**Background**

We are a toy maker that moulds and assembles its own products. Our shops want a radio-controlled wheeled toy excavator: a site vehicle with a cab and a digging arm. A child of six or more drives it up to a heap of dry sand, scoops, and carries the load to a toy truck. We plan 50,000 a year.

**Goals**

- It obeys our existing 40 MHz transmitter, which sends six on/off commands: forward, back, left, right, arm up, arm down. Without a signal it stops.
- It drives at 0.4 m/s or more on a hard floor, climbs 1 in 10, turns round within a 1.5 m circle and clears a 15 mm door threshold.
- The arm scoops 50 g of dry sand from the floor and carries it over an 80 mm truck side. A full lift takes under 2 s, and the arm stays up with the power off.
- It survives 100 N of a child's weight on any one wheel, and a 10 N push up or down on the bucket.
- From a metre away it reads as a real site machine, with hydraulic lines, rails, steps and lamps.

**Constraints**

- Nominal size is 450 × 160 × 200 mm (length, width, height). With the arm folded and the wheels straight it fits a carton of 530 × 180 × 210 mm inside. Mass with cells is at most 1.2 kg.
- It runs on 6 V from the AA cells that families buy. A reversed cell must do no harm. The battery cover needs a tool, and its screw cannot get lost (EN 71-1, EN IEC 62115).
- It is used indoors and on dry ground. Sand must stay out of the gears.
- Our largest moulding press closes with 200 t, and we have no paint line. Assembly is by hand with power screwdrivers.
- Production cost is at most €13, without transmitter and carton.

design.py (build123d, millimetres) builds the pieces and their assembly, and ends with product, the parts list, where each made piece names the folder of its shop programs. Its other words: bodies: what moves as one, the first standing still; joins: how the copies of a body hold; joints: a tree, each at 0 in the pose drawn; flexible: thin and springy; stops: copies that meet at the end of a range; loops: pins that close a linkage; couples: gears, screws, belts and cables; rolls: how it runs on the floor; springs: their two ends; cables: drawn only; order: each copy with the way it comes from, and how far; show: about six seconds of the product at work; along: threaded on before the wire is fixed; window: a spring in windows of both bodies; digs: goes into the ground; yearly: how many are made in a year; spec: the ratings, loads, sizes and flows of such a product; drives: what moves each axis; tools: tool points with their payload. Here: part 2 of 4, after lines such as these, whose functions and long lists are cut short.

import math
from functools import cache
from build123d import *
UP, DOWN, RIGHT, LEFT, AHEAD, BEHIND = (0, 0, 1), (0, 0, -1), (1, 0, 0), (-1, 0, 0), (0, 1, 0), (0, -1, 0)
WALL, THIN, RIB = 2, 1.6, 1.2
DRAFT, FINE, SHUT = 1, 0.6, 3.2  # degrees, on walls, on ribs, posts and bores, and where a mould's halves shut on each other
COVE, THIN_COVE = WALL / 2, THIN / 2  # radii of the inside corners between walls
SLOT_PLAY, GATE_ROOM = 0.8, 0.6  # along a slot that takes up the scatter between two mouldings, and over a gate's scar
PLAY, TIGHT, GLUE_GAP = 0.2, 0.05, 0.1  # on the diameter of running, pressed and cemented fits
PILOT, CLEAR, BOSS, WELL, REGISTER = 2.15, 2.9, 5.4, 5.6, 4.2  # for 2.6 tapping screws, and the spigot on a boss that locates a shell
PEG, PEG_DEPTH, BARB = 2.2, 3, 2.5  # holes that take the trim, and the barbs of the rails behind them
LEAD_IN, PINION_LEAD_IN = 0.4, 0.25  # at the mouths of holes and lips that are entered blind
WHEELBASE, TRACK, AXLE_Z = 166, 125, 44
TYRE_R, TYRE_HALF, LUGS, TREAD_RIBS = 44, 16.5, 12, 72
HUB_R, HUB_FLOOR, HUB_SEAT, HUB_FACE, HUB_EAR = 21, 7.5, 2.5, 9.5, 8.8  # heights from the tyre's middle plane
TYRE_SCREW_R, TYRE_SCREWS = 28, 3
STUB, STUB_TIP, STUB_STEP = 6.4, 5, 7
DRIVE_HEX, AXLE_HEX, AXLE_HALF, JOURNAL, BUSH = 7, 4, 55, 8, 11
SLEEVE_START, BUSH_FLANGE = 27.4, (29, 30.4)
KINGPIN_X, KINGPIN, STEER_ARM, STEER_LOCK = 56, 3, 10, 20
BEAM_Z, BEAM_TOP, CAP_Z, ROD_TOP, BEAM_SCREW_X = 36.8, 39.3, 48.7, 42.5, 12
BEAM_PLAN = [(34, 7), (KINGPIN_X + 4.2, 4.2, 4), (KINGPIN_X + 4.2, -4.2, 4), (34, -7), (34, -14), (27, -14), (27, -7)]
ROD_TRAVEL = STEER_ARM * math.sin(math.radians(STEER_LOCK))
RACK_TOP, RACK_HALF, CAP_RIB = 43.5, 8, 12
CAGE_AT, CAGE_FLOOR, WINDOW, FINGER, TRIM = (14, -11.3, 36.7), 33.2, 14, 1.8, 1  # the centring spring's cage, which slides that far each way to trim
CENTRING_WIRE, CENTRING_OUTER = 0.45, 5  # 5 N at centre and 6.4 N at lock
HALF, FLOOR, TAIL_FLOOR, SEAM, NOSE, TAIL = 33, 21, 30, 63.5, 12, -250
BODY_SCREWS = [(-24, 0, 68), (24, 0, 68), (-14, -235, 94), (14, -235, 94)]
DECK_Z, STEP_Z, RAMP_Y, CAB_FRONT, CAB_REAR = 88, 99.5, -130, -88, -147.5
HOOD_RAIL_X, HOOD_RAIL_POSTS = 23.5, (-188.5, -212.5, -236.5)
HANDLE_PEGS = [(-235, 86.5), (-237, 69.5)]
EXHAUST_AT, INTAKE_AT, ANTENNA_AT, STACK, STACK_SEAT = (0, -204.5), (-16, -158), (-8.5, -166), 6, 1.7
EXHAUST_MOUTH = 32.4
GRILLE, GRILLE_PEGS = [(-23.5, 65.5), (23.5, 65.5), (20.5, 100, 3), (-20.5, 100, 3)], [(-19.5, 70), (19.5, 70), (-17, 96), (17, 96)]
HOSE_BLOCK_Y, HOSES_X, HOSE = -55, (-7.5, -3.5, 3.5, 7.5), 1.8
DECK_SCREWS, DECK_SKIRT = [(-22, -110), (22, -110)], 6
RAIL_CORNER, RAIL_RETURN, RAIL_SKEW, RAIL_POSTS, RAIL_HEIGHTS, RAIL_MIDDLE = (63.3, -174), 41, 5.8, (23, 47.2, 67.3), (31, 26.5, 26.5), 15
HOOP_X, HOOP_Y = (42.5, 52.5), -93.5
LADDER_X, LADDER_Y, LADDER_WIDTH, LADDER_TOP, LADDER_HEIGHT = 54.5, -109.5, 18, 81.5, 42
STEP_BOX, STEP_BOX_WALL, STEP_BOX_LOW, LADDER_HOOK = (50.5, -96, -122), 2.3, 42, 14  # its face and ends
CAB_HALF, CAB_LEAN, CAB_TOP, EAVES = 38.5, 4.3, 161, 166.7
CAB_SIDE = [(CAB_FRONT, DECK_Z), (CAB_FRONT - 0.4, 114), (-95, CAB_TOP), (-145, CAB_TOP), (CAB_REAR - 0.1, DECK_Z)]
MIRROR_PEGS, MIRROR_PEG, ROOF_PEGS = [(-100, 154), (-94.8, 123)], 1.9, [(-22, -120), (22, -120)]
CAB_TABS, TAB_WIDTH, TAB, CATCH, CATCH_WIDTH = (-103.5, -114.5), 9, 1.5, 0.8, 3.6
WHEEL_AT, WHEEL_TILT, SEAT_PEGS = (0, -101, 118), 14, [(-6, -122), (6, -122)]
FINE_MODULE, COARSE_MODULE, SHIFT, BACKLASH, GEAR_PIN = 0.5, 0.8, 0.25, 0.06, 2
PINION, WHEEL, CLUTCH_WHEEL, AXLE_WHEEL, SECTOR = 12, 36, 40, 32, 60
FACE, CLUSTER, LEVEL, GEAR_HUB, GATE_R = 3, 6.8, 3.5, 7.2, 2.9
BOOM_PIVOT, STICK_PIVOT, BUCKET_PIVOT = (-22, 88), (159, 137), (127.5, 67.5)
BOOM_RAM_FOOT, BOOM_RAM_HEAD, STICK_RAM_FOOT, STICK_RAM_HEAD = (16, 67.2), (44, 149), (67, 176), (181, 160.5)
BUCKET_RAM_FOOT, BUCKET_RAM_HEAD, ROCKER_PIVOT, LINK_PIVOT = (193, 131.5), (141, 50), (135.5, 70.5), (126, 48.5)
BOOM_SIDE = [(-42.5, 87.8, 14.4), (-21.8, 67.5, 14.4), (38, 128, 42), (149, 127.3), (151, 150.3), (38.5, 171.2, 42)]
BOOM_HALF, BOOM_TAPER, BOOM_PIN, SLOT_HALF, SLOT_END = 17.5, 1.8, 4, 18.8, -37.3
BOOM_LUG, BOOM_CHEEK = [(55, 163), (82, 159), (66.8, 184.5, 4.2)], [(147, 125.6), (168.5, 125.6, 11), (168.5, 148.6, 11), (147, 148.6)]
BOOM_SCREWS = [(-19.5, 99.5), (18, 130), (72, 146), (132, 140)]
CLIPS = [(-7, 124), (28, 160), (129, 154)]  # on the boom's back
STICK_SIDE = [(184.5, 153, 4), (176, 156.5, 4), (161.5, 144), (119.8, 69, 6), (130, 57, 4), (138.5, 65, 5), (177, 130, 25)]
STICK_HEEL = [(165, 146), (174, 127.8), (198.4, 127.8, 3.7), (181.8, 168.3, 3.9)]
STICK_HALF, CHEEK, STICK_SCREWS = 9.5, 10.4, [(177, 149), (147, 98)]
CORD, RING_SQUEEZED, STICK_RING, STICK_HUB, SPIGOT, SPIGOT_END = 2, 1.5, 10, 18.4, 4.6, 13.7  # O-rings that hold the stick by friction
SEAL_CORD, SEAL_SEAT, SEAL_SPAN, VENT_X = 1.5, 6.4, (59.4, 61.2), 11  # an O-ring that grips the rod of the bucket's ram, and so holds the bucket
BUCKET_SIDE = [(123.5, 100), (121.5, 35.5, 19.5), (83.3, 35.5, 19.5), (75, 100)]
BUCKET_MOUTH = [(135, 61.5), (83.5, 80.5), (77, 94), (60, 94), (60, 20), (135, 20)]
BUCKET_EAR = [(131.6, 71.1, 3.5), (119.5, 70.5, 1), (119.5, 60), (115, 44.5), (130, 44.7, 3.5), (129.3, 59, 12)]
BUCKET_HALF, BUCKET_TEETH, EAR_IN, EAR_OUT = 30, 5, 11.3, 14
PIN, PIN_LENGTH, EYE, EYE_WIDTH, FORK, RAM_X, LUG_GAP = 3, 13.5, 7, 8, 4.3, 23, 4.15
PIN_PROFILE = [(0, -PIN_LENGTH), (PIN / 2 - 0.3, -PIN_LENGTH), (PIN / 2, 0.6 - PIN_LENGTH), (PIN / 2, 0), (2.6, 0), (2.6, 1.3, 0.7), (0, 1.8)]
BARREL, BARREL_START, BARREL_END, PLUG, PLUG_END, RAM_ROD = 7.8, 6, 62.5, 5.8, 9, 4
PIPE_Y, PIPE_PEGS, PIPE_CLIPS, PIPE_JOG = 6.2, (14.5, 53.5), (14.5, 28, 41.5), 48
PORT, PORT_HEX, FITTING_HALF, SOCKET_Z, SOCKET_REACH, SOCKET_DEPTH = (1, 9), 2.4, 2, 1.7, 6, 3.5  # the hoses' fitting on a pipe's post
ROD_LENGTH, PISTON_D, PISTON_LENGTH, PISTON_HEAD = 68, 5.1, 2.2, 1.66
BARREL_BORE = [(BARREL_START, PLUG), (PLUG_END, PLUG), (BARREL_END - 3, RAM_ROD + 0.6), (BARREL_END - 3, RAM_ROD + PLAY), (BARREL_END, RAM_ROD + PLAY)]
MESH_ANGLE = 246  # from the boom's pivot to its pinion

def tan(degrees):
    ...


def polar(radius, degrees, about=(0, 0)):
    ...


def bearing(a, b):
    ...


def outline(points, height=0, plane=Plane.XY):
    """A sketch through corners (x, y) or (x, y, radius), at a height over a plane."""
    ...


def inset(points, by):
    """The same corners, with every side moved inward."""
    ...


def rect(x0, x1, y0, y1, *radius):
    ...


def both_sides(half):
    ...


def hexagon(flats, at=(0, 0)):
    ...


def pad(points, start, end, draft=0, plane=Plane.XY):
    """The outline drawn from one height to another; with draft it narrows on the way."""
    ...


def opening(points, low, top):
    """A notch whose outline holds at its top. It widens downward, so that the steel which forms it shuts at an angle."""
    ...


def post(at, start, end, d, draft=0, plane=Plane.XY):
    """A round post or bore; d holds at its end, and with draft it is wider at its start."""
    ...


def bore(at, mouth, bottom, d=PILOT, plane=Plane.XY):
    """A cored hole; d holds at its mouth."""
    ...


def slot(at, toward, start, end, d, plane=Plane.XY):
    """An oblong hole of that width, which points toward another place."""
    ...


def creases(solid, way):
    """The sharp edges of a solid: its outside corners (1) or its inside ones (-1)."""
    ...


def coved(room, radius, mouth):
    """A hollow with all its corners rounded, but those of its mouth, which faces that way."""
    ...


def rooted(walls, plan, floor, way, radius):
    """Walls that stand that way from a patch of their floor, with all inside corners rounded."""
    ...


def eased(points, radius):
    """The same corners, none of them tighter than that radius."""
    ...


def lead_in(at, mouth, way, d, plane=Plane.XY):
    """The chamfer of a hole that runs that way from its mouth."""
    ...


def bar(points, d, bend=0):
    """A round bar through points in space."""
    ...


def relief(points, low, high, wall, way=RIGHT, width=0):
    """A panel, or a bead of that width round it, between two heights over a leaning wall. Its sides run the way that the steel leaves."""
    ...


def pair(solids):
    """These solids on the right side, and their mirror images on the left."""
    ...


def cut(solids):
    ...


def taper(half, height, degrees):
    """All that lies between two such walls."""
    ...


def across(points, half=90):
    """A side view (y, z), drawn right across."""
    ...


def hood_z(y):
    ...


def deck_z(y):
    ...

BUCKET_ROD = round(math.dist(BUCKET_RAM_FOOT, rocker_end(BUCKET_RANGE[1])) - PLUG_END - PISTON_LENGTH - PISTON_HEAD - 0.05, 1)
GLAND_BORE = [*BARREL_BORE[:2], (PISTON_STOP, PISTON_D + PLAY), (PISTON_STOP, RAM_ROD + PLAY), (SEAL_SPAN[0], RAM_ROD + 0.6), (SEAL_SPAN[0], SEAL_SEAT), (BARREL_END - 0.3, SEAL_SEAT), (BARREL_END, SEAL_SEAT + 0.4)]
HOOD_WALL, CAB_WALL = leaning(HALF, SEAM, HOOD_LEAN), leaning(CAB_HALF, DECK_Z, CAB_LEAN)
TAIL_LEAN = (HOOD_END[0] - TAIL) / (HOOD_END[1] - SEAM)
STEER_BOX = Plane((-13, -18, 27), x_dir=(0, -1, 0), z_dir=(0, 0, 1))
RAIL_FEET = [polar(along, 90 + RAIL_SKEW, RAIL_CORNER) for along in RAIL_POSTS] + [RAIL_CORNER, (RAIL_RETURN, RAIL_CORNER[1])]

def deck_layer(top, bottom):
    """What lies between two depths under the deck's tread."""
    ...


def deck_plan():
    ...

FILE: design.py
def make_deck():
    plan = deck_plan()
    skirt = inset(plan, THIN + 0.3)[:5]
    sockets = RAIL_FEET + [(x, HOOP_Y) for x in HOOP_X]
    x, y, z = WHEEL_AT
    with BuildPart() as deck:
        add(pad(plan, STEP_Z, 70, FINE) & deck_layer(0, DECK_SKIRT))
        cut([coved(pad(eased(both_sides(skirt), 1.5), 70, STEP_Z, FINE) & deck_layer(WALL, 40), THIN_COVE, DOWN), pad(rect(-HALF - 0.3, HALF + 0.3, -190, -80), 60, STEP_Z) & deck_layer(WALL, 20)])
        face, front, rear = STEP_BOX
        step_box = [(HALF - 0.5, front), (face, front), (face, rear), (HALF - 0.5, rear)]
        step_box += [(min(x, face - STEP_BOX_WALL), y + math.copysign(STEP_BOX_WALL, LADDER_Y - y)) for x, y in step_box[::-1]]
        walls = rooted([pad(step_box, DECK_Z - 1, STEP_BOX_LOW, 0.5)], rect(HALF - 2, face + 2, front + 2, rear - 2), DECK_Z - WALL, -1, COVE)
        add(pair([walls & pad(rect(HALF + 0.3, 90, -190, -80), DECK_Z - 1, 0, 0.5)]))
        cut(pair([pad(rect(LADDER_Y + way * 3 - 0.4, LADDER_Y + way * 3 + 0.4, STEP_BOX_LOW - 1, LADDER_TOP - 2), face - 0.55, face + 1, plane=Plane.YZ) for way in (-1, 1)]))
        add(pair([post(at, deck_z(at[1]) - 1, deck_z(at[1]) - PEG_DEPTH, PEG + 2.4, FINE) for at in sockets]))
        add(pair([post((LADDER_X, LADDER_Y + way * LADDER_WIDTH / 2), DECK_Z - 1, LADDER_TOP, PEG + 2.4, FINE) for way in (-1, 1)]))
        add(pad(rect(-14, 14, y - 5, y + 9.5, 3), DECK_Z - 1, z, 2))
        cut(coved(pad(rect(-12.4, 12.4, y - 3.4, y + 7.9, 2), DECK_Z - 3, z - 3, 2), THIN_COVE, DOWN))
        cut(pair([post(at, deck_z(at[1]) - PEG_DEPTH, deck_z(at[1]) - 7, BARB + 0.3) for at in sockets]))
        cut(pair([post(at, STEP_Z + 1, deck_z(at[1]) - PEG_DEPTH, PEG) for at in sockets] + [post((LADDER_X, LADDER_Y + way * LADDER_WIDTH / 2), LADDER_TOP - 1, LADDER_TOP + PEG_DEPTH + GATE_ROOM, PEG) for way in (-1, 1)]))
        cut(pair([pad(rect(CAB_HALF - WALL - 0.05, CAB_HALF - WALL + TAB + CATCH + 0.05, y - TAB_WIDTH / 2 - 0.2, y + TAB_WIDTH / 2 + 0.2), DECK_Z - 3, DECK_Z + 1) for y in CAB_TABS]))
        cut([post(at, DECK_Z - 3, DECK_Z + 1, CLEAR) for at in DECK_SCREWS] + [post(at, DECK_Z - 3, DECK_Z + 1, PEG + 1) for at in SEAT_PEGS] + [post((x, y), z - 4, z + 1, PEG + 1)])
    return deck.part


def tab_windows():
    """Through them a slide forms the top of each barb."""
    return [pad(rect(CAB_HALF - WALL - CATCH - 0.5, 90, y - CATCH_WIDTH / 2, y + CATCH_WIDTH / 2), DECK_Z - WALL - 0.05, DECK_Z) for y in CAB_TABS]


def make_cab():
    door_window, quarter = [(-104, 154.5, 2), (-98.5, 121, 2), (-118, 121, 2), (-118, 154.5, 2)], [(-127.5, 154.5, 2.5), (-127.5, 121, 2.5), (-140.2, 121, 2.5), (-139.6, 154.5, 2.5)]
    screen, rear = both_sides([(27.5, 157, 4), (30, 119.5, 5), (12, 117.3, 60)]), rect(-24, 24, 132, 150.5, 3)
    screen_wall = Plane((0, CAB_SIDE[1][0] + 114 * 6.6 / 47, 0), x_dir=(-1, 0, 0), z_dir=(0, 47, 6.6))
    rear_wall = Plane((0, CAB_SIDE[4][0] - DECK_Z * 2.6 / 73, 0), x_dir=(1, 0, 0), z_dir=(0, -73, 2.6))
    room = [(y, DECK_Z - 1 if z < 100 else z) for y, z in inset(CAB_SIDE, WALL)]
    with BuildPart() as cab:
        add(across(CAB_SIDE) & taper(CAB_HALF, DECK_Z, CAB_LEAN))
        fillet([edge for edge in cab.edges() if abs(edge.tangent_at().Z) > 0.9], 2.8)
        cut([coved(across(room) & taper(CAB_HALF - WALL, DECK_Z, CAB_LEAN), COVE, DOWN), deck_layer(0, 20)])
        add(pair([relief([(y, z / CAB_WALL.y_dir.Z, r) for y, z, r in inset(window, -1)], -0.5, 0.5, CAB_WALL) for window in (door_window, quarter)]))
        add([relief([(x, z / screen_wall.y_dir.Z, r) for x, z, r in inset(screen, -1)], -0.5, 0.5, screen_wall, AHEAD), relief(inset(rear, -1), -0.5, 0.5, rear_wall, BEHIND)])
        cut(pair([relief([(-100.5, 158.2, 2), (-92.5, 119, 5), (-96, 110, 5), (-96, 91, 2), (-121.5, 91, 2), (-121.5, 158.2, 2)], -0.4, 1, CAB_WALL, width=0.8)]))
        cut(pair([relief([(-99, 109.5, 2), (-102.5, 96.5, 2), (-116, 96.5, 2), (-118.5, 109.5, 2)], -0.5, 1, CAB_WALL), relief(rect(-109.5, -102.5, 112.8, 117.3, 1), -0.4, 1, CAB_WALL, width=0.8)]))
        add(pair([relief(rect(-122.2, -120.2, z, z + 4, 0.6), -0.6, 0.8, CAB_WALL) for z in (117, 146)] + [relief(rect(-138, -130, 103.5, 105, 0.6), -0.5, 0.8, CAB_WALL)]))
        add(pair([relief(rect(y - 1, y + 1, 92.3, 94.3, 0.7), -0.5, 0.6, CAB_WALL) for y in (-98.8, -106)]))
        cut(pair([pad(window, 30, 45, plane=Plane.YZ) for window in (door_window, quarter)] + [post(at, 29, 45, MIRROR_PEG, plane=Plane.YZ) for at in MIRROR_PEGS]))
        cut([pad(screen, 80, 100, plane=Plane.XZ), pad(rear, 140, 150, plane=Plane.XZ), *(post(at, CAB_TOP - 3, CAB_TOP + 1, PEG + 1) for at in ROOF_PEGS)])
        # Snap tabs; their barbs point inward, so that a grip on the doors presses them home
        inner, under = CAB_HALF - WALL, DECK_Z - WALL - 0.05
        tab = [(inner, DECK_Z + 0.5), (inner, DECK_Z - 4.5), (inner + 0.4, DECK_Z - 5.5), (inner + TAB - 0.1, DECK_Z - 5.5), (inner + TAB, DECK_Z + 0.5)]
        barb = [(inner + 0.5, under), (inner - CATCH, under), (inner - CATCH, under - 0.5), (inner + 0.4, DECK_Z - 5.5), (inner + 0.5, DECK_Z - 5.5)]
        backing = [(inner - CATCH, DECK_Z), (inner + 0.5, DECK_Z), (inner - CATCH - 0.15, DECK_Z + 16)]
        add(pair([pad(side, -y - width / 2, -y + width / 2, plane=Plane.XZ) for y in CAB_TABS for side, width in ((tab, TAB_WIDTH), (barb, CATCH_WIDTH), (backing, CATCH_WIDTH + 1))]))
        cut(pair(tab_windows()))
    return cab.part


def make_roof():
    eaves, top = EAVES, EAVES + 1.3
    plan = [(-34.3, -91, 1), (-34.3, -147, 1), (34.3, -147, 1), (34.3, -91, 1), (0, -84.5, 150)]
    band = [(-33.9, -92.5, 1.5), (-33.9, -146.5, 1.5), (33.9, -146.5, 1.5), (33.9, -92.5, 1.5), (0, -88.5, 200)]
    with BuildPart() as roof:
        add([pad(band, eaves, CAB_TOP, 7), pad(plan, eaves, top), pad(rect(-21.5, 21.5, -133, -103, 3), top, top + 3.2, 35)])
        cut([coved(pad(eased(inset(band, 2.4), 1.2), CAB_TOP - 0.01, top - THIN, DRAFT), THIN_COVE, DOWN), coved(pad(rect(-19.5, 19.5, -131, -105, 3.5), top - THIN - 0.01, top + THIN, 35), THIN_COVE, DOWN)])
        add([pad(rect(x - 1.4, x + 1.4, y0, y1), top, top + 1.4, 25) for x in (-15, -9, -3, 3, 9, 15) for y0, y1 in ((-143.5, -134), (-102, -93))])
        add(pair([pad([(13, -90), (26, -91.5), (26, -88.6), (13, -87.1)], eaves + 0.5, CAB_TOP + 1.5, 7)]))  # lamps
        add(pair([post((20.3, y), top, top + 2.6, 1.6) for y in (-109, -115, -121, -127)]))
        add([post(at, top - 1, CAB_TOP, PEG + 1.7, FINE) for at in ROOF_PEGS] + [post(at, CAB_TOP, CAB_TOP - 3, PEG + 1 - GLUE_GAP) for at in ROOF_PEGS])
    return roof.part


def make_seat():
    with BuildPart() as seat:
        add(pad(rect(-12, 12, -7, 8, 3), 0, 16, 2))
        add(pad([(-6.3, 15), (-6, 34, 0.7), (-4.3, 34, 0.7), (-3.3, 15)], -12, 12, plane=Plane.YZ) & pad(rect(-10, 10, -30, 10), 14, 40, 3))
        cut(pad(rect(-10.4, 10.4, -5.4, 6.4, 2), -0.01, 14.4, 2))
        add([post((x, 0), 15, 0, PEG + 2.2, FINE) for x, y in SEAT_PEGS] + [post((x, 0), 0, -WALL + 0.1, PEG + 1 - GLUE_GAP) for x, y in SEAT_PEGS])
    return seat.part


STEERING_RIM = Plane((0, 0, 5), x_dir=(1, 0, 0), z_dir=(0, -tan(WHEEL_TILT), 1))


def make_steering_wheel():
    with BuildPart() as wheel:
        revolve(outline(rect(7.9, 10.1, -1, 1, 0.9), plane=Plane(STEERING_RIM.origin, x_dir=(1, 0, 0), z_dir=-STEERING_RIM.y_dir)), Axis(STEERING_RIM.origin, STEERING_RIM.z_dir))
        add([post((0, 0), 5, 0, 4.2, FINE), post((0, 0), 5, 6.6, 4.2 + 10 * tan(FINE)), post((0, 0), 0, -3, PEG + 1 - GLUE_GAP)])
        for angle in (30, 150, 270):
            add(bar([STEERING_RIM.from_local_coords(polar(r, angle)) for r in (1.2, 8.9)], 1.6))
    return wheel.part


# ---------------------------------------------------------------- black trim
def barbed_peg(at, z):
    """It is pressed right through its socket, and the barb spreads behind it."""
    neck = z - PEG_DEPTH - 0.15
    return [post(at, z, neck, PEG + TIGHT), Solid.make_cone(BARB / 2, 0.9, 1.2, Plane((*at, neck), z_dir=DOWN))]


def rail_foot(at, z):
    return [Solid.make_cone(2, 1.2, 1.6, Plane((*at, z))), *barbed_peg(at, z)]


def make_side_railing():
    """X runs forward from the corner post; it lies flat in its mould, so the corner post belongs to the end railing."""
    feet = [(along, 0, deck_z(y)) for along, (x, y) in zip(RAIL_POSTS, RAIL_FEET)]
    tops = [(x, 0, z + height) for (x, y, z), height in zip(feet, RAIL_HEIGHTS)]
    tops.insert(0, (1.2, 0, tops[0][2]))
    middles = [(x, 0, z - RAIL_MIDDLE) for x, y, z in tops]
    with BuildPart() as railing:
        add([bar([foot, top], 2.3) for foot, top in zip(feet[:2], tops[1:])] + [Solid.make_sphere(1.4, Plane(top, z_dir=AHEAD)) for top in tops[1:3]])
        add([bar([feet[2], tops[3], tops[2]], 2.1, 3), *(bar(tops[k:k + 2], 1.9) for k in (0, 1)), *(bar(middles[k:k + 2], 1.8 - 0.1 * (k % 2)) for k in range(3))])
        add([solid for x, y, z in feet for solid in rail_foot((x, y), z)])
    return railing.part


def make_end_railing():
    span, top = RAIL_CORNER[0] - RAIL_RETURN, RAIL_HEIGHTS[0]
    with BuildPart() as railing:
        add([bar([(0, 0, 0), (0, 0, top + 1.1)], 2.3), bar([(span, 0, 0), (span, 0, top), (0, 0, top)], 2, 3), bar([(x, 0, top - RAIL_MIDDLE) for x in (0, span)], 1.8)])
        add(rail_foot((0, 0), 0) + rail_foot((span, 0), 0))
    return railing.part


def make_hoop():
    half = (HOOP_X[1] - HOOP_X[0]) / 2
    with BuildPart() as hoop:
        add([bar([(-half, 0, 0), (-half, 0, 27), (half, 0, 27), (half, 0, 0)], 2.1, 3), bar([(-half, 0, 11.5), (half, 0, 11.5)], 1.8)])
        add(rail_foot((-half, 0), 0) + rail_foot((half, 0), 0))
    return hoop.part


def make_hood_rail():
    front, middle, rear = feet = [(0, y, hood_z(y) + 0.6) for y in HOOD_RAIL_POSTS]
    lifted = lambda foot: (0, foot[1], foot[2] + 7.5)
    with BuildPart() as rail:
        add([bar([front, lifted(front), lifted(rear), rear], 2.2, 2.5), bar([middle, lifted(middle)], 1.9)])
        add([solid for x, y, z in feet for solid in rail_foot((x, y), z)])
    return rail.part


def make_handle():
    span = math.dist(*HANDLE_PEGS)
    with BuildPart() as handle:
        add(bar([(0, 0, 0), (0, 0, 4), (span, 0, 4), (span, 0, 0)], 2.1, 2.3))
        add([post((x, 0), 0, 1, 3.8) for x in (0, span)] + [solid for x in (0, span) for solid in barbed_peg((x, 0), 0)])
    return handle.part


def make_mirror():
    """X points away from the cab and Y up along its pillar. It is of PP, and bends where ABS would snap."""
    span = math.dist(*MIRROR_PEGS)
    inward = -(MIRROR_PEGS[0][1] - MIRROR_PEGS[1][1]) * tan(CAB_LEAN)
    with BuildPart() as glass:
        add(bar([(0.5, 0, 0), (6, 0, 0), (6, 4, 0), (10.5, 4, 0), (10.5, span - 3, 0), (3, span - 3, 0), (3, span, 0), (inward + 0.5, span, 0)], 1.8, 1.4))
        add([pad(rect(6, 15, 7.5, 26, 1.5), 0, way * 1.5, 20) for way in (-1, 1)])
        for x, y in ((0, 0), (inward, span)):
            neck = x - WALL - 0.15
            add([post((y, 0), x + 0.15, x + 1.2, 3, plane=Plane.YZ), post((y, 0), x + 0.5, neck, MIRROR_PEG + TIGHT, plane=Plane.YZ), post((y, 0), neck, neck - 1.2, MIRROR_PEG - 0.4, 17, Plane.YZ)])
    return glass.part


def ladder_hook():
    """A tongue under the step box's wall and a hook behind it, and the gap in which that wall stands."""
    low, box_low, back = 0.1 - LADDER_HEIGHT, STEP_BOX_LOW - LADDER_TOP, STEP_BOX[0] - STEP_BOX_WALL + 0.3 - LADDER_X
    seat = [(back - 0.7, box_low + 4), (back, box_low + 2.8), (back, box_low - 0.1), (0, low + 1.8)]
    wedge = pad(rect(-LADDER_HOOK / 2, LADDER_HOOK / 2, -60, 0), 0, -10, SHUT, Plane.YZ)
    return [pad(side, -10, 10, plane=Plane.XZ) & wedge for side in ([(0, low), (back - 1.8, low + 0.2), (back - 1.8, box_low + 3.9), *seat], [*seat, (0, box_low + 4.4)])]


def make_ladder():
    """It hangs from the origin, and faces +X."""
    half, low = LADDER_WIDTH / 2, -LADDER_HEIGHT
    with BuildPart() as ladder:
        for depth in (-2, 5):
            add([pad(rect(y - 1.3, y + 1.3, low, 0), 0, depth, DRAFT, Plane.YZ) for y in (-half, half)])
            add([pad(rect(-half, half, z - 0.9, z + 0.9), 0, depth, DRAFT, Plane.YZ) for z in (low + 1, -28, -15)])
        # Pegs, and two heels that are cemented to the step box
        add([post((0, y), -1, PEG_DEPTH - 0.1, PEG - GLUE_GAP) for y in (-half, half)])
        add([pad(rect(y - 1.2, y + 1.2, low + 0.1, low + 12.5), -1, STEP_BOX[0] - LADDER_X - 0.3, DRAFT, Plane.YZ) for y in (-half, half)])
        add(ladder_hook()[0])
    return ladder.part


def make_exhaust():
    with BuildPart() as stack:
        revolve(outline([(0, -PEG_DEPTH), ((STACK - GLUE_GAP) / 2, -PEG_DEPTH), ((STACK - GLUE_GAP) / 2, 0), (3.9, 0), (3.9, 23, 1), (0, 23)], plane=Plane.XZ), Axis.Z)
        add(bar([(0, 0, 22), (0, 0, 29.5), (0, -5.5, 33)], 4.4, 4))
        cut([post((0, 0), -PEG_DEPTH, 21, 3.3, FINE), post((0, EXHAUST_MOUTH), 7, 4.2, 2, plane=Plane.XZ)])
    return stack.part


def make_intake():
    with BuildPart() as intake:
        revolve(outline([(0, -PEG_DEPTH), ((STACK - GLUE_GAP) / 2, -PEG_DEPTH), ((STACK - GLUE_GAP) / 2, 0), (3.6, 0), (3.6, 5), (6.2, 7.2), (6.2, 10.4, 2.4), (0, 12.4)], plane=Plane.XZ), Axis.Z)
        add(bar([(0, -2, 3.6), (0, -11.5, 3.6), (0, -11.5, -0.6)], 3, 2.6))
        cut(post((0, 0), -PEG_DEPTH, 9.8, 3.6, FINE))
    return intake.part


def tail_layer(start, end):
    """What lies between two distances behind the hood's sloping end."""
    return across([(TAIL + (z - SEAM) * TAIL_LEAN - out, z) for z, out in ((50, start), (120, start), (120, end), (50, end))])


def make_grille():
    backward = lambda points: pad(points, 235, 260, plane=Plane.XZ)
    with BuildPart() as grille:
        add(backward(GRILLE) & tail_layer(0, 1.2))
        cut([backward(rect(x - 1, x + 1, 71.5, 94.5)) for x in (-10.5, -3.5, 3.5, 10.5)])
        add([backward(GRILLE) & backward(rect(-30, 30, z, z + 2)) & tail_layer(0, 2.2) for z in (66 + 3.15 * k for k in range(11))])
        add([post(at, 235, 260, PEG - GLUE_GAP, plane=Plane.XZ) & tail_layer(-2.6, 0.5) for at in GRILLE_PEGS])
    return grille.part


def make_hose_block():
    with BuildPart() as block:
        add(pad(rect(-11, 11, -3.2, 3.2, 1), 0, 2, DRAFT))
        with Locations([(x, 0, 1) for x in HOSES_X]):
            Cone(2.3, 2.1, 5, align=(Align.CENTER, Align.CENTER, Align.MIN))
        cut([solid for x in HOSES_X for solid in (post((x, 0), 6, 1, HOSE, FINE), lead_in((x, 0), 6, -1, HOSE))])
        add([post((x, 0), 0, -3, PEG - GLUE_GAP) for x in (-5.5, 5.5)])
    return block.part


def hose_clip(hoses):
    """The hoses run along Z, and snap in through the slits; the peg points to -Y, and its head is trapped between the boom's shells."""
    with BuildPart() as clip:
        extrude(outline(rect(min(hoses) - 3, max(hoses) + 3, 0, 1.4)), 1.5, both=True)
        add([post((x, 2), -1.5, 1.5, 4.4) & pad(rect(-20, 20, 0, 5), -2, 2) for x in hoses])
        add([pad(rect(-1.5, 1.5, -WALL - 0.3, 0.5), -1.5, 1.5), pad(rect(-2.8, 2.8, -WALL - 1.5, -WALL - 0.3), -1.5, 1.5)])
        cut([post((x, 2), -2, 2, HOSE + 0.1) for x in hoses])
        cut([pad([(x + across_x, y) for across_x, y in both_sides([(0.65, 2), (0.65, 3.3), (1.1, 4.3)])], -2, 2) for x in hoses])
    return clip.part


def make_wide_clip():
    return hose_clip(HOSES_X)


def make_narrow_clip():
    return hose_clip((-1.8, 1.8))


# ---------------------------------------------------------------- arm; X and Y are the side view's y and z, and Z runs across
def boom_flank(low, high):
    """What lies between two depths over the boom's side, which narrows toward the tip."""
    half = lambda x: BOOM_HALF - (x - BOOM_PIVOT[0]) * tan(BOOM_TAPER)
    return pad([(-60, half(-60) + low), (180, half(180) + low), (180, half(180) + high), (-60, half(-60) + high)], -200, -40, plane=Plane.XZ)


def clip_seats():
    """Where the hose clips stand on the boom's back: X across, Y away from it."""
    seats, edges = [], outline(BOOM_SIDE).edges()
    for near in CLIPS:
        edge = min(edges, key=lambda edge: edge.distance_to(near))
        at = edge.closest_points(near)[0]
        way = edge.tangent_at(at)
        seats.append(Plane(at, x_dir=(0, 0, -1), z_dir=way * math.copysign(1, way.X)))
    return seats


def boom_notches():
    """Openings in the seam, for the sector and the clips."""
    fan = [polar(r, angle, BOOM_PIVOT) for r, angle in ((9, MESH_ANGLE - 62), (24, MESH_ANGLE - 50), (26, MESH_ANGLE - 10), (24, MESH_ANGLE + 30), (9, MESH_ANGLE + 42))]
    necks = [[tuple(seat.from_local_coords((0, y, z)))[:2] for y, z in rect(-4, 2, -1.6, 1.6)] for seat in clip_seats()]
    return [opening(fan, -1, FACE + 0.3), *(opening(neck, -1, 1.6) for neck in necks)]


def boom_mouth():
    """The boom's side view, run on past its open tip."""
    side = inset(BOOM_SIDE, WALL - 0.2)
    for tip, before in ((3, 2), (4, 5)):
        side[tip] = polar(5, bearing(side[before], side[tip]), side[tip])
    return side


def boom_hollows():
    """Where the right shell stands open toward its seam."""
    return [*boom_notches(), opening(BOOM_LUG, -1, FORK), opening(BOOM_CHEEK, -1, CHEEK), opening(rect(146, 152, 128, 149.6), -1, CHEEK)]


def screw_seats(places, height, wells):
    """Bosses for the screws that close two shells: counterbored wells on the right, pilots on the left. Returns what to add and what to cut.

    The first spigot locates the shells, the last clocks them in a slot, and those between have room all round.
    """
    if wells:
        first, *between, last = places
        holes = [solid for at in places for solid in (post(at, 25, THIN + 1, WELL, FINE), post(at, -1, 5, CLEAR))]
        holes += [post(first, -1, 1, REGISTER + 0.1), slot(last, first, -1, 1, REGISTER + 0.1), *(post(at, -1, 1, REGISTER + SLOT_PLAY) for at in between)]
        return [post(at, height(at), 0, WELL + 2.4, DRAFT) for at in places], holes
    return [solid for at in places for solid in (post(at, height(at), 0, BOSS, DRAFT), post(at, 0, -1, REGISTER))], [bore(at, -1, height(at) - 1) for at in places]


def bolt_head(at, face):
    """A moulded hexagon head on its washer."""
    return [post(at, face - 1, face + 1, 6.5, DRAFT), pad(hexagon(4.2, at), face + 1, face + 2.2, DRAFT)]

def boom_shell(wells):
    half = lambda at: BOOM_HALF - (at[0] - BOOM_PIVOT[0]) * tan(BOOM_TAPER) - 0.5
    collar = [(143.8, 126.5), (149, 126.5), (151, 151.1), (146, 152)]
    bosses, holes = screw_seats(BOOM_SCREWS, half, wells)
    with BuildPart() as shell:
        add(pad(BOOM_SIDE, 0, 20, DRAFT) & boom_flank(-30, 0.6))
        cut(pad(inset(BOOM_SIDE, 2.4), 5, 25) & boom_flank(0, 5))
        add([pad(collar, 0, 13.5, DRAFT), pad(BOOM_LUG, FORK, FORK + 2.2)])
        cut(coved(pad(boom_mouth(), -0.01, 20, DRAFT) & boom_flank(-30, 0.2 - WALL), THIN_COVE, DOWN))
        add([pad(BOOM_CHEEK, CHEEK, CHEEK + 1.9), pad(BOOM_CHEEK, CHEEK, CHEEK + 2.3) & pad(rect(140, 175, STICK_PIVOT[1] - 8.5, STICK_PIVOT[1] + 9.5), 0, 20)])
        add([post(STICK_PIVOT, CHEEK + 1, 14.4, 12), pad(hexagon(8.4, STICK_PIVOT), 14, 16.4)])
        add([*bolt_head(STICK_RAM_FOOT, FORK + 2.2), bore(STICK_RAM_FOOT, FORK + 1, 0, PIN)])
        add([post(BOOM_RAM_HEAD, 14.5, RAM_X - EYE_WIDTH / 2 - 0.15, 8, 14), post(BOOM_RAM_HEAD, 15, 12.4, 6)])
        cut(boom_notches())
        # Root boss with a square key for the sector
        add([post(BOOM_PIVOT, BOOM_HALF - 1, FACE + 0.05, 10.2, FINE), post(BOOM_PIVOT, BOOM_HALF - 1, SLOT_HALF - 0.25, 10), *bosses])
        add(pad([(BOOM_PIVOT[0] + x, BOOM_PIVOT[1] + y, 0.6) for x, y in rect(-3.5, 3.5, -3.5, 3.5)], FACE + 0.1, 0.1))
        cut([post(BOOM_PIVOT, -1, SLOT_HALF, BOOM_PIN + PLAY, FINE), post(BOOM_RAM_HEAD, 10, 20, PIN - TIGHT), *holes])
        cut([post(STICK_PIVOT, CHEEK, SPIGOT_END, SPIGOT + PLAY, FINE), post(STICK_PIVOT, SPIGOT_END - 0.1, 17, 6.2)])
    return shell.part


def make_right_boom_shell():
    return boom_shell(True)


def make_left_boom_shell():
    with BuildPart() as shell:
        add(boom_shell(False))
        mirror(about=Plane.XY, mode=Mode.REPLACE)
    return shell.part


def stick_shell(wells):
    panel = [(181.5, 151.8, 2.5), (175.5, 154, 2.5), (163, 143), (130.5, 85, 3), (147.5, 84.5, 3), (175.3, 130.5, 22)]
    recess = [(175, 144, 4.5), (166, 145.5, 3), (134.5, 89, 5), (146.5, 86, 5), (171, 128.5, 20)]
    bosses, holes = screw_seats(STICK_SCREWS, lambda at: STICK_HALF - 0.5, wells)
    with BuildPart() as shell:
        add([pad(STICK_SIDE, 0, STICK_HALF + 0.5, DRAFT), post(STICK_PIVOT, 0, STICK_HALF + 0.5, STICK_HUB, DRAFT), pad(STICK_HEEL, FORK, FORK + 2)])
        add(pad([(188.3, 150.2), (186.6, 149.5), (191.8, 136.9), (193.5, 137.6)], FORK + 1, 0, FINE))
        cut([pad(panel, STICK_HALF + 0.1, 12), pad(recess, STICK_HALF - 0.3, 12)])
        cut([pad(inset(STICK_SIDE, WALL - 0.2), -0.01, STICK_HALF - THIN, DRAFT), post(STICK_PIVOT, -0.01, STICK_HALF - 2.4, STICK_HUB - 3.4, DRAFT)])
        add([post(STICK_PIVOT, STICK_HALF - 2.4, CHEEK - 0.15, STICK_HUB - 1), post(STICK_PIVOT, CHEEK - 1, SPIGOT_END, SPIGOT, DRAFT), post(STICK_PIVOT, STICK_HALF - 1, 4, BOSS, DRAFT), *bosses])
        cut(post(STICK_PIVOT, CHEEK - RING_SQUEEZED, CHEEK, STICK_RING + 2.6 * CORD) - post(STICK_PIVOT, 0, 20, STICK_RING))
        if wells:
            add(post(STICK_SCREWS[0], STICK_HALF - 0.5, 0, 13, DRAFT) & pad(inset(STICK_SIDE, 1), 0, STICK_HALF - 0.5))
        for at in (STICK_RAM_HEAD, BUCKET_RAM_FOOT):
            add([*bolt_head(at, FORK + 2), bore(at, FORK + 1, 0, PIN)])
        for at, d in ((ROCKER_PIVOT, 6.6), (BUCKET_PIVOT, 9.6)):
            add([post(at, STICK_HALF - 1, EAR_IN - 0.15 - LEAD_IN, d), post(at, EAR_IN - 0.15 - LEAD_IN, EAR_IN - 0.15, d - 2 * LEAD_IN, 45), post(at, STICK_HALF - 1, 5.5, 7.6, DRAFT)])
        cut([bore(STICK_PIVOT, SPIGOT_END, 3), *holes])
        cut([solid for at in (ROCKER_PIVOT, BUCKET_PIVOT) for solid in (post(at, 5, 12, PIN - TIGHT), post(at, EAR_IN, STICK_HALF, PIN - TIGHT, 12))])
    return shell.part


def make_right_stick_shell():
    return stick_shell(True)


def make_left_stick_shell():
    with BuildPart() as shell:
        add(stick_shell(False))
        mirror(about=Plane.XY, mode=Mode.REPLACE)
    return shell.part


def bucket_wedge(half, height, draft, at=0):
    """A slice of the bucket that narrows upward, or downward if the draft is negative; half holds at that height."""
    return pad([(y, at + way * (half + (height - y) * tan(draft))) for way, y in ((-1, 20), (1, 20), (1, 110), (-1, 110))], 50, 140, plane=Plane.YZ)


def ear_gap():
    """The room between the ears, in which the stick's tip and the link lie."""
    return pad([(105, -EAR_IN + 0.2), (150, -EAR_IN - 0.25), (150, EAR_IN + 0.25), (105, EAR_IN - 0.2)], -75, -30, plane=Plane.XZ)


def make_bucket():
    tooth = [(76.3, 92), (76.5, 99), (77.5, 99), (80, 93.5), (80.2, 85), (80.25, 83.5), (82.4, 58), (81, 58)]
    strip = [(75.2, 93.5), (76.5, 93.5), (81.5, 53), (80.4, 53)]
    panel = [(119, 56.5, 1), (118.4, 38.6, 16), (86, 38.6, 15.5), (81.9, 70.5, 1)]
    band = [(83.5, 80.4), (122.2, 66.1), (122, 58), (80.5, 72)]
    places = [(k - (BUCKET_TEETH - 1) / 2) * 12 for k in range(BUCKET_TEETH)]
    with BuildPart() as bucket:
        add([pad(BUCKET_SIDE, 0, way * BUCKET_HALF, FINE) for way in (-1, 1)])
        extrude(outline(BUCKET_MOUTH), 40, both=True, mode=Mode.INTERSECT)
        add(pad(BUCKET_EAR, -EAR_OUT, EAR_OUT) - ear_gap())
        room = inset(BUCKET_SIDE, WALL)
        cut(coved(pad([(x, y + 9 * (y > 90), *radius) for x, y, *radius in room], -40, 40) & bucket_wedge(BUCKET_HALF - THIN, 94, -FINE), THIN_COVE, AHEAD))
        cut([ear_gap() & pad(rect(115, 130, 57, 75), -20, 20), *(pad(panel, way * (BUCKET_HALF - 0.5), way * 35) for way in (-1, 1))])
        add([pad(band, way * (BUCKET_HALF - 0.8), way * (BUCKET_HALF + 0.6)) for way in (-1, 1)])
        add([pad(tooth, -40, 40) & bucket_wedge(2.2, 100, FINE, at) for at in places] + [pad(strip, at - 2.6, at + 2.6) for at in places])
        cut([post(at, -20, 20, PIN + PLAY) for at in (BUCKET_PIVOT, LINK_PIVOT)])
    return bucket.part


def make_rocker():
    span = math.dist(ROCKER_PIVOT, BUCKET_RAM_HEAD)
    with BuildPart() as rocker:
        with BuildSketch():
            SlotArc(Edge.make_three_point_arc((0, 0), (span / 2, 3.4), (span, 0)), 4.6)
            with Locations((0, 0), (span, 0)):
                Circle(EYE / 2)
                Circle((PIN + PLAY) / 2, mode=Mode.SUBTRACT)
        extrude(amount=EAR_OUT - EAR_IN)
    return rocker.part


def make_link():
    span, half = math.dist(LINK_PIVOT, BUCKET_RAM_HEAD), EAR_IN - 0.2
    with BuildPart() as link:
        add([post((0, 0), -half, half, 6.4), *(post((span, 0), way * (EYE_WIDTH / 2 + 0.2), way * half, 6.4) for way in (-1, 1))])
        add([pad(rect(0, span, -2.4, 2.4), way * (half - 2.8), way * half) for way in (-1, 1)])
        cut([post((x, 0), -20, 20, PIN - TIGHT) for x in (0, span)])
    return link.part


def make_pivot_pin():
    with BuildPart() as pin:
        revolve(outline(PIN_PROFILE, plane=Plane.XZ), Axis.Z)
    return pin.part


def turned(profile):
    """A ram's round body: (distance from its eye, diameter) along X."""
    return Solid.revolve(outline([(profile[0][0], 0), *((x, d / 2) for x, d in profile), (profile[-1][0], 0)]), 360, Axis.X)


def eye():
    return [post((0, 0), 0, way * EYE_WIDTH / 2, EYE - 0.14, DRAFT) for way in (-1, 1)]


def make_ram_foot():
    with BuildPart() as foot:
        add([*eye(), turned([(2, 4.4), (BARREL_START - 1.8, 4.8), (BARREL_START - 1.2, BARREL), (BARREL_START, BARREL), (BARREL_START, PLUG - GLUE_GAP), (PLUG_END - 0.4, PLUG - GLUE_GAP), (PLUG_END, PLUG - 0.6)])])
        cut([post((0, 0), -5, 5, PIN + PLAY), post((0, 0), PLUG_END + 1, 4.5, 2.2, plane=Plane.YZ)])
    return foot.part


def ram_barrel(hollow):
    end, collar = BARREL_END, BARREL + 1
    with BuildPart() as barrel:
        add(turned([(BARREL_START, BARREL), (end - 7.5, BARREL), (end - 7, collar), (end - 5.5, collar), (end - 5, BARREL), (end - 3.5, BARREL), (end - 3, collar), (end - 0.6, collar), (end, BARREL - 0.4)]))
        cut(turned(hollow))
        cut([post((x, 0), 0, -6, 1.6, plane=Plane.XZ) for x in PIPE_PEGS])
    return barrel.part


def make_barrel():
    return ram_barrel(BARREL_BORE)


def make_bucket_barrel():
    with BuildPart() as barrel:
        add(ram_barrel(GLAND_BORE))
        cut(post((VENT_X, 0), 0, 6, 1.2, plane=Plane.XZ))
    return barrel.part


def make_gland():
    """It shuts the O-ring into the barrel's mouth."""
    with BuildPart() as gland:
        add(turned([(SEAL_SPAN[1], SEAL_SEAT - GLUE_GAP), (BARREL_END, SEAL_SEAT - GLUE_GAP), (BARREL_END, BARREL - 0.4), (BARREL_END + 1, BARREL - 0.8)]))
        cut([post((0, 0), 0, 70, RAM_ROD + 0.3, plane=Plane.YZ), lead_in((0, 0), BARREL_END + 1, -1, RAM_ROD + 0.3, Plane.YZ)])
    return gland.part


def ram_rod(length):
    with BuildPart() as rod:
        add([*eye(), turned([(2, 4.4), (6, 4.4), (6.4, 6), (7.8, 6), (8.2, RAM_ROD), (length - 0.4, RAM_ROD), (length, RAM_ROD - 0.4)])])
        cut(post((0, 0), -5, 5, PIN + PLAY))
    return rod.part


def make_ram_rod():
    return ram_rod(ROD_LENGTH)


def make_bucket_rod():
    with BuildPart() as rod:
        add(ram_rod(BUCKET_ROD))
        cut(bore((0, 0), BUCKET_ROD, BUCKET_ROD - 6.5, 1.6, Plane.YZ))
    return rod.part


def make_piston():
    """A flat keeps its gate's scar off the barrel."""
    with BuildPart() as piston:
        add(post((0, 0), 0, PISTON_LENGTH, PISTON_D))
        cut([post((0, 0), -1, 3, 2.2), pad(rect(PISTON_D / 2 + PLAY / 2 - GATE_ROOM, PISTON_D, -PISTON_D, PISTON_D), -1, 3)])
    return piston.part


def ram_pipe(start, port_x, port_foot, port_top):
    """A pipe in clips along the barrel, with a hexagon post that stands on the barrel or on its eye."""
    end, seat = PIPE_PEGS[1], PORT[1] - FITTING_HALF
    with BuildPart() as pipe:
        add([post((PIPE_Y, 0), start, PIPE_JOG + 0.7, 1.5, plane=Plane.YZ), post((PIPE_Y + 1, 0), PIPE_JOG - 0.7, end, 1.4, plane=Plane.YZ)])
        add([pad(rect(x - 0.9, x + 0.9, BARREL / 2, 7.6, 0.4), -1.3, 1.3) for x in PIPE_CLIPS] + [pad(rect(end - 1.1, end + 1.1, BARREL / 2, 8.3, 0.4), -1.3, 1.3)])
        add([pad(rect(port_x - 1.9, port_x + 1.9, port_foot, seat), -1.8, 1.8) - post((0, 0), -2, 2, EYE + GLUE_GAP), pad(hexagon(PORT_HEX, (port_x, 0)), -seat, -port_top, plane=Plane.XZ)])
        add([post((x, 0), -5, -BARREL / 2 + 1.2, 1.6 - GLUE_GAP, plane=Plane.XZ) for x in PIPE_PEGS])
    return pipe.part


def make_ram_pipe():
    return ram_pipe(PORT[0], PORT[0], 2.6, 12.3)


def make_lift_pipe():
    return ram_pipe(PIPE_CLIPS[0], PIPE_CLIPS[1], BARREL / 2, 11.6)


def fitting_sockets():
    return [post((0, way * SOCKET_Z), -SOCKET_REACH, SOCKET_DEPTH - SOCKET_REACH, HOSE, FINE, Plane.YZ) for way in (-1, 1)]


def make_hose_fitting():
    """It sits on a pipe's post, which runs along Y; two hoses are cemented into its sockets."""
    with BuildPart() as fitting:
        add([post((0, 0), -FITTING_HALF, FITTING_HALF, 5.4, plane=Plane.XZ), *(post((0, way * SOCKET_Z), -1, -SOCKET_REACH, 3.9, plane=Plane.YZ) for way in (-1, 1))])
        cut([pad(hexagon(PORT_HEX + GLUE_GAP), -3, 3, plane=Plane.XZ), *fitting_sockets()])
    return fitting.part


# ---------------------------------------------------------------- wheels; Z points outward from the tyre's middle plane
@cache
def tyre_half():
    crown, bore = TYRE_R - 0.8, HUB_R - 1.1
    outside = [(crown, 0), (crown - 0.6, 11.5), (40.8, 14.4), (35.5, TYRE_HALF - 0.3), (26, TYRE_HALF), (bore, 14.8)]
    inside = [(bore, 13), (26, TYRE_HALF - 1.8), (32.3, TYRE_HALF - 2, 4), (37.1, 11.7, 3), (38.7, 5.3), (crown - 2.6, 3.8, COVE), (crown - 2.5, 0)]
    notch = [(45, 4), (40.5, 6.5), (38.8, 13, 4), (32.5, 17), (45, 17)]
    with BuildPart() as tyre:
        revolve(outline(outside + inside, plane=Plane.XZ), Axis.Z)
        with PolarLocations(0, LUGS, 180 / LUGS):
            cut(Solid.revolve(outline(notch, plane=Plane.XZ), 40, Axis.Z).rotate(Axis.Z, -20) & pad([(28, -2), (50, -6.4), (50, 6.4), (28, 2)], 18, 3, 3))
        with PolarLocations(0, TREAD_RIBS, 180 / TREAD_RIBS):
            add(pad(rect(crown - 1, TYRE_R - 0.01, -0.9, 0.9), 0, 4.4, 2))
    return tyre.part


def tyre_screws():
    return [polar(TYRE_SCREW_R, 360 * k / TYRE_SCREWS) for k in range(TYRE_SCREWS)]


def make_outer_tyre():
    with BuildPart() as tyre:
        add(tyre_half())
        add([post(at, TYRE_HALF - 1, HUB_EAR, BOSS, FINE) for at in tyre_screws()])
        cut([post((0, 0), -1, 1.4, 2 * TYRE_R - 3.8), post((0, 0), 10, 18, 2 * HUB_R + 0.4), *(bore(at, HUB_EAR, TYRE_HALF - 1.4) for at in tyre_screws())])
    return tyre.part


def make_inner_tyre():
    seat, bore = THIN - HUB_FLOOR, HUB_R - 1.6
    root = [(bore + 1.5, 13.1, THIN_COVE), (bore + 3.2, 13.9), (bore + 1.5, 14.5)]  # where its cup meets the sidewall
    with BuildPart() as tyre:
        add(tyre_half())
        revolve(outline([(bore, 15), (bore - 0.3, seat + 1.4, THIN_COVE), (5.7, seat + 1.4), (5.7, seat), (bore + 1.2, seat), *root, (bore + 1.5, 15.3)], plane=Plane.XZ), Axis.Z)
        revolve(outline(rect(TYRE_R - 3.3, TYRE_R - 2.25, -1.2, 0), plane=Plane.XZ), Axis.Z)
        add([post(at, TYRE_HALF - 1, seat, WELL + 2.4, FINE) for at in tyre_screws()])
        cut([solid for at in tyre_screws() for solid in (post(at, TYRE_HALF + 1, seat + THIN - 0.2, WELL, FINE), post(at, seat - 1, 0, CLEAR))])
    return tyre.part


def make_hub():
    low = HUB_FLOOR - THIN
    dish = [(HUB_R, low), (HUB_R - 0.15, 15.2, 0.7), (HUB_R - 2.1, 15.2, 0.7), (HUB_R - 3.4, HUB_FLOOR, 1.5), (10.6, HUB_FLOOR), (9.8, HUB_FLOOR + 1.3), (4.7, HUB_FLOOR + 1.3), (4.5, 12.4, 0.5)]
    centre = [(3.3, 12.4), (3.3, HUB_FACE), *((d / 2 + PLAY / 2, z) for d, z in ((STUB_TIP, HUB_FACE), (STUB_TIP + 0.05, STUB_STEP), (STUB, STUB_STEP))), (STUB / 2 + PLAY, -0.4), (5.3, -0.4), (5.4, low)]
    with BuildPart() as hub:
        revolve(outline(dish + centre, plane=Plane.XZ), Axis.Z)
        with PolarLocations(7.4, 8):
            add(pad(hexagon(2.4), HUB_FLOOR + 1, HUB_FLOOR + 2.6))
        with PolarLocations(13.6, 5):
            cut(pad(rect(-1.6, 1.6, -4, 4, 1.5), HUB_FLOOR - 0.4, HUB_FLOOR + 2))
        # Ears between the tyre's halves and a socket for the drive
        with PolarLocations(0, TYRE_SCREWS):
            add(pad([(HUB_R - 4, -9), (TYRE_SCREW_R + 4, -4, 3), (TYRE_SCREW_R + 4, 4, 3), (HUB_R - 4, 9)], low, HUB_EAR) - post((0, 0), 0, 20, 2 * HUB_R - 2))
        cut([pad(hexagon(DRIVE_HEX + 0.1), -1, HUB_SEAT), *(post(at, 0, 10, CLEAR) for at in tyre_screws())])
    return hub.part


# ---------------------------------------------------------------- axles and steering
STUB_SHOULDER, STUB_END = TRACK / 2 + STUB_STEP - 0.1, TRACK / 2 + HUB_FACE + PLAY


def make_rear_axle():
    with BuildPart() as axle:
        extrude(outline(hexagon(AXLE_HEX)), AXLE_HALF, both=True)
    return axle.part


def make_axle_sleeve():
    """Z is the distance from the middle of the axle."""
    start, shoulder = SLEEVE_START, TRACK / 2 - 0.6
    with BuildPart() as sleeve:
        add([post((0, 0), start, start + 1.5, BUSH), post((0, 0), start, shoulder, JOURNAL), pad(hexagon(DRIVE_HEX - 0.1), shoulder, TRACK / 2 + HUB_SEAT - 0.05)])
        add([post((0, 0), shoulder, STUB_SHOULDER, STUB), post((0, 0), STUB_SHOULDER, STUB_END, STUB_TIP)])
        chamfer(sleeve.edges().sort_by(Axis.Z)[-1], 0.3)
        cut([pad(hexagon(AXLE_HEX + 0.61), start, AXLE_HALF + 0.05, FINE), post((0, 0), AXLE_HALF, shoulder - 2, 2.8, FINE), bore((0, 0), STUB_END, shoulder - 3)])
    return sleeve.part


def make_axle_bush():
    """Z is the distance from the middle of the axle; the flange lies between the sleeve's collar and the tub's wall."""
    start, shoulder = BUSH_FLANGE
    with BuildPart() as bush:
        add([post((0, 0), start, shoulder, 14), post((0, 0), shoulder, HALF + 0.3, BUSH)])
        cut(post((0, 0), start, HALF + 0.3, JOURNAL + PLAY, FINE))
        chamfer(bush.faces().sort_by(Axis.Z)[0].inner_wires()[0].edges(), 0.3)
    return bush.part


def make_knuckle():
    half, seat = (CAP_Z - BEAM_TOP) / 2 - 0.15, STUB_SHOULDER - KINGPIN_X
    with BuildPart() as knuckle:
        add([post((0, 0), 0, way * half, 6.8, DRAFT) for way in (-1, 1)])
        add([post((0, 0), 0, seat, STUB, plane=Plane.YZ), post((0, 0), seat, STUB_END - KINGPIN_X, STUB_TIP, plane=Plane.YZ)])
        add([pad([(-3, 0), (-2.6, -STEER_ARM - 2.5, 2.4), (2.6, -STEER_ARM - 2.5, 2.4), (3, 0)], -1.3, 1.3), post((0, -STEER_ARM), -4.2, 4.2, PIN)])
        cut([post((0, 0), -5, 5, KINGPIN + PLAY), bore((0, 0), STUB_END - KINGPIN_X, 7.5, plane=Plane.YZ)])
    return knuckle.part


def make_axle_beam():
    ends = [(side * KINGPIN_X, 0) for side in (-1, 1)]
    with BuildPart() as beam:
        extrude(outline(both_sides(BEAM_PLAN), BEAM_Z), BEAM_TOP - BEAM_Z)
        add(pair([pad(rect(27.2, 33.8, y, y + 1.6), BEAM_TOP, ROD_TOP + PLAY, FINE) for y in (-STEER_ARM + 2.1, -STEER_ARM - 3.7)]))
        add(pad(rect(STEER_BOX.origin.X - RACK_HALF, STEER_BOX.origin.X + RACK_HALF, 2.1 - STEER_ARM, 4.1 - STEER_ARM), BEAM_Z, RACK_TOP + PLAY, FINE))  # it backs the rack
        add([post(at, BEAM_Z, BEAM_Z - 2.5, 6.4) for at in ends] + pair([pad(rect(HALF + 1, KINGPIN_X - 2, -0.8, 0.8), BEAM_Z, BEAM_Z - 2.5)]))
        cut([post(at, BEAM_TOP, BEAM_Z - 1.1, KINGPIN + 0.02, FINE) for at in ends] + pair([post(BODY_SCREWS[1][:2], 30, 45, 9.1), post((BEAM_SCREW_X, 0), 30, 45, CLEAR)]))
    return beam.part


def make_axle_cap():
    ends, top = [(side * KINGPIN_X, 0) for side in (-1, 1)], CAP_Z + BEAM_TOP - BEAM_Z
    flare = (CAP_Z - BEAM_Z) * tan(SHUT)
    blank = rect(HALF - 2.3, HALF - 0.25, -14 - flare, 7 + flare)
    with BuildPart() as cap:
        extrude(outline(both_sides(BEAM_PLAN), CAP_Z), top - CAP_Z)
        add(pair([pad(blank, CAP_Z, SEAM - 0.1, FINE), pad(blank, CAP_Z, ROD_TOP + PLAY, SHUT), post((BEAM_SCREW_X, 0), CAP_Z, BEAM_TOP, WELL + 2.6, DRAFT)]))
        rib = both_sides([(KINGPIN_X, 4.2), (HALF + 1, 6.9)])
        rib += [(x, y - WALL) for x, y in rib[::-1]]
        height = pad(both_sides([(KINGPIN_X, top), (KINGPIN_X, top + 2.5), (HALF + 1, top + CAP_RIB)]), -10, 10, plane=Plane.XZ)
        add([pad([(x, way * y) for x, y in rib], top, top + CAP_RIB, FINE) & height for way in (-1, 1)])
        fillet([edge for edge in creases(cap.part, -1) if edge.center().Z > top - 0.1 and abs(edge.center().Y) < 5.5], COVE)
        add([post(at, top, top + 2.5, 5.8, 8) for at in ends])
        cut([post(at, CAP_Z, top + 1.1, KINGPIN + 0.02, FINE) for at in ends])
        cut(pair([post(BODY_SCREWS[1][:2], 45, 55, 8.9), post((BEAM_SCREW_X, 0), 55, BEAM_TOP + 1.5, WELL, DRAFT), post((BEAM_SCREW_X, 0), 30, 45, CLEAR)]))
    return cap.part


def rack_plan():
    pitch, centre = math.pi * COARSE_MODULE, STEER_BOX.origin.X
    datum = STEER_BOX.origin.Y + COARSE_MODULE * (PINION / 2 + SHIFT)
    flank = lambda x, way, depth: (x + way * (pitch / 4 - BACKLASH + depth * tan(20)), datum + depth)
    corners = [flank(centre + (k + 0.5) * pitch, way, depth * COARSE_MODULE) for k in range(-3, 3) for way, depth in ((-1, 1.25), (-1, -0.95), (1, -0.95), (1, 1.25))]
    return corners + [(corners[-1][0], 2 - STEER_ARM), (corners[0][0], 2 - STEER_ARM)]


def make_track_rod():
    """The rack lies in the rod's own plane. Two fingers reach down to the ends of the centring spring, and a plate between them covers it."""
    low, y, (cage_x, cage_y, spring_z) = BEAM_TOP + PLAY, -STEER_ARM, CAGE_AT
    finger = [(WINDOW / 2, low + 1), (WINDOW / 2, spring_z - CENTRING_OUTER / 2 + 0.2), (WINDOW / 2 + 0.9, CAGE_FLOOR + 0.3), (WINDOW / 2 + 2.5, CAGE_FLOOR + 0.3), (WINDOW / 2 + 2.5, low + 1)]
    with BuildPart() as rod:
        extrude(outline(rect(-KINGPIN_X, KINGPIN_X, y - 2, y + 2), low), ROD_TOP - low)
        add(pair([pad(rect(KINGPIN_X - 3.1, KINGPIN_X + 3.1, y - 3.2, y + 3.8, 2), low, ROD_TOP), pad(rect(33.8 + ROD_TRAVEL, 35.8 + ROD_TRAVEL, y - 3.6, y), low, ROD_TOP)]))
        add([pad(rack_plan(), low, RACK_TOP), pad(rect(cage_x - WINDOW / 2 - 2.5, cage_x + WINDOW / 2 + 2.5, cage_y - CENTRING_OUTER / 2, y), low, low + WALL)])
        add([pad([(cage_x + way * x, z) for x, z in finger], -cage_y - FINGER / 2, -cage_y + FINGER / 2, plane=Plane.XZ) for way in (-1, 1)])
        cut(pair([pad(rect(KINGPIN_X - 1.6, KINGPIN_X + 1.6, y - 1.7, y + 2.4, 1.5), low - 1, ROD_TOP + 1)]))
    return rod.part


def finger_slot():
    """It runs through both ends of the cage, and widens upward."""
    half = FINGER / 2 + 0.15 + (BEAM_TOP + 1 - CAGE_FLOOR) * tan(SHUT)
    return pad(rect(-WINDOW / 2 - THIN - 1, WINDOW / 2 + THIN + 1, -half, half), BEAM_TOP + 1, CAGE_FLOOR, SHUT)


def make_trim_cage():
    """A trough for the centring spring, slotted for the rod's fingers. Its foot slides between two rails of the tub, and a screw from below clamps it."""
    foot, axis, half, length = FLOOR + WALL, CAGE_AT[2], CENTRING_OUTER / 2 + 0.15, WINDOW / 2 + THIN
    trough = [(-half - 0.1, BEAM_TOP + 1), (-half, axis - half, half - 0.1), (half, axis - half, half - 0.1), (half + 0.1, BEAM_TOP + 1)]
    with BuildPart() as cage:
        add(pad(rect(-length, length, -half - 1.4, half + 1.4), BEAM_TOP, CAGE_FLOOR - THIN, FINE))
        add([post((0, 0), CAGE_FLOOR - 1, foot, BOSS - 0.1, FINE), pad(rect(1 - WINDOW / 2, WINDOW / 2 - 1, -0.8, 0.8), CAGE_FLOOR - 1, foot, FINE)])
        add(pair([pad(rect(WINDOW / 2 - 1.8, WINDOW / 2, -BOSS / 2 - 0.1, BOSS / 2 + 0.1), CAGE_FLOOR - 1, foot, FINE)]))
        cut([pad(trough, -WINDOW / 2, WINDOW / 2, plane=Plane.YZ), finger_slot()])
        cut(bore((0, 0), foot, foot + 8))
    return cage.part


def coil(wire, outer, length):
    with BuildPart() as spring:
        revolve(outline(rect(outer / 2 - wire, outer / 2, 0, length), plane=Plane.XZ), Axis.Z)
    return spring.part


def make_centring_spring():
    return coil(CENTRING_WIRE, CENTRING_OUTER, WINDOW)


# ---------------------------------------------------------------- gears and gearboxes
def tooth_edges(module, count, shift, angles):
    """Involute teeth at these angles, and the straight root lines between them."""
    pitch = module * count / 2
    base, tip, root = pitch * math.cos(math.radians(20)), pitch + module * (0.95 + shift), pitch - module * (1.25 - shift)
    involute = lambda angle: math.tan(angle) - angle
    half = lambda r: math.degrees((math.pi / 2 + 2 * shift * tan(20)) / count - BACKLASH / 2 / pitch + involute(math.radians(20)) - involute(math.acos(min(base / r, 1))))
    start, edges = max(base, root), []
    for angle in angles:
        at = lambda r, way: polar(r, angle + way * half(r))
        for way in (-1, 1):
            edges.append(Edge.make_three_point_arc(at(start, way), at((start + tip) / 2, way), at(tip, way)))
            if root < base:
                edges.append(Edge.make_line(at(root, way), at(start, way)))
        edges.append(Edge.make_line(at(tip, -1), at(tip, 1)))
        edges.append(Edge.make_line(at(root, 1), polar(root, angle + 360 / count - half(root))))
    return edges, polar(root, angles[0] - half(root)), polar(root, angles[-1] + 360 / count - half(root))


def teeth(module, count, start, end):
    """A spur gear with a tooth on +X. Pinions are shifted out, and their wheels in by as much."""
    edges = tooth_edges(module, count, SHIFT if count == PINION else -SHIFT, [360 * k / count for k in range(count)])[0]
    return Solid.extrude(Face(Wire(edges)).moved(Pos(0, 0, start)), (0, 0, end - start))


def pinion(module, start, end):
    """Its teeth are chamfered at the end that finds the mesh."""
    tip = module * (PINION / 2 + 1.25)
    blank = [(0, start), (tip, start), (tip, end - module), (tip - 1.5 * module, end), (0, end)]
    return teeth(module, PINION, start, end) & Solid.revolve(outline(blank, plane=Plane.XZ), 360, Axis.Z)


def cluster_gear(module, height):
    with BuildPart() as gear:
        add([teeth(FINE_MODULE, WHEEL, 0, FACE), pinion(module, FACE, height)])
        cut([post((0, 0), -1, height + 1, GEAR_PIN + 0.15), lead_in((0, 0), 0, 1, GEAR_PIN + 0.15), post((0, 0), -1, 1.2, 14.4) - post((0, 0), -1, 2, GEAR_HUB)])
    return gear.part


def make_cluster_gear():
    return cluster_gear(FINE_MODULE, CLUSTER)


def make_final_cluster():
    return cluster_gear(COARSE_MODULE, CLUSTER + FACE)
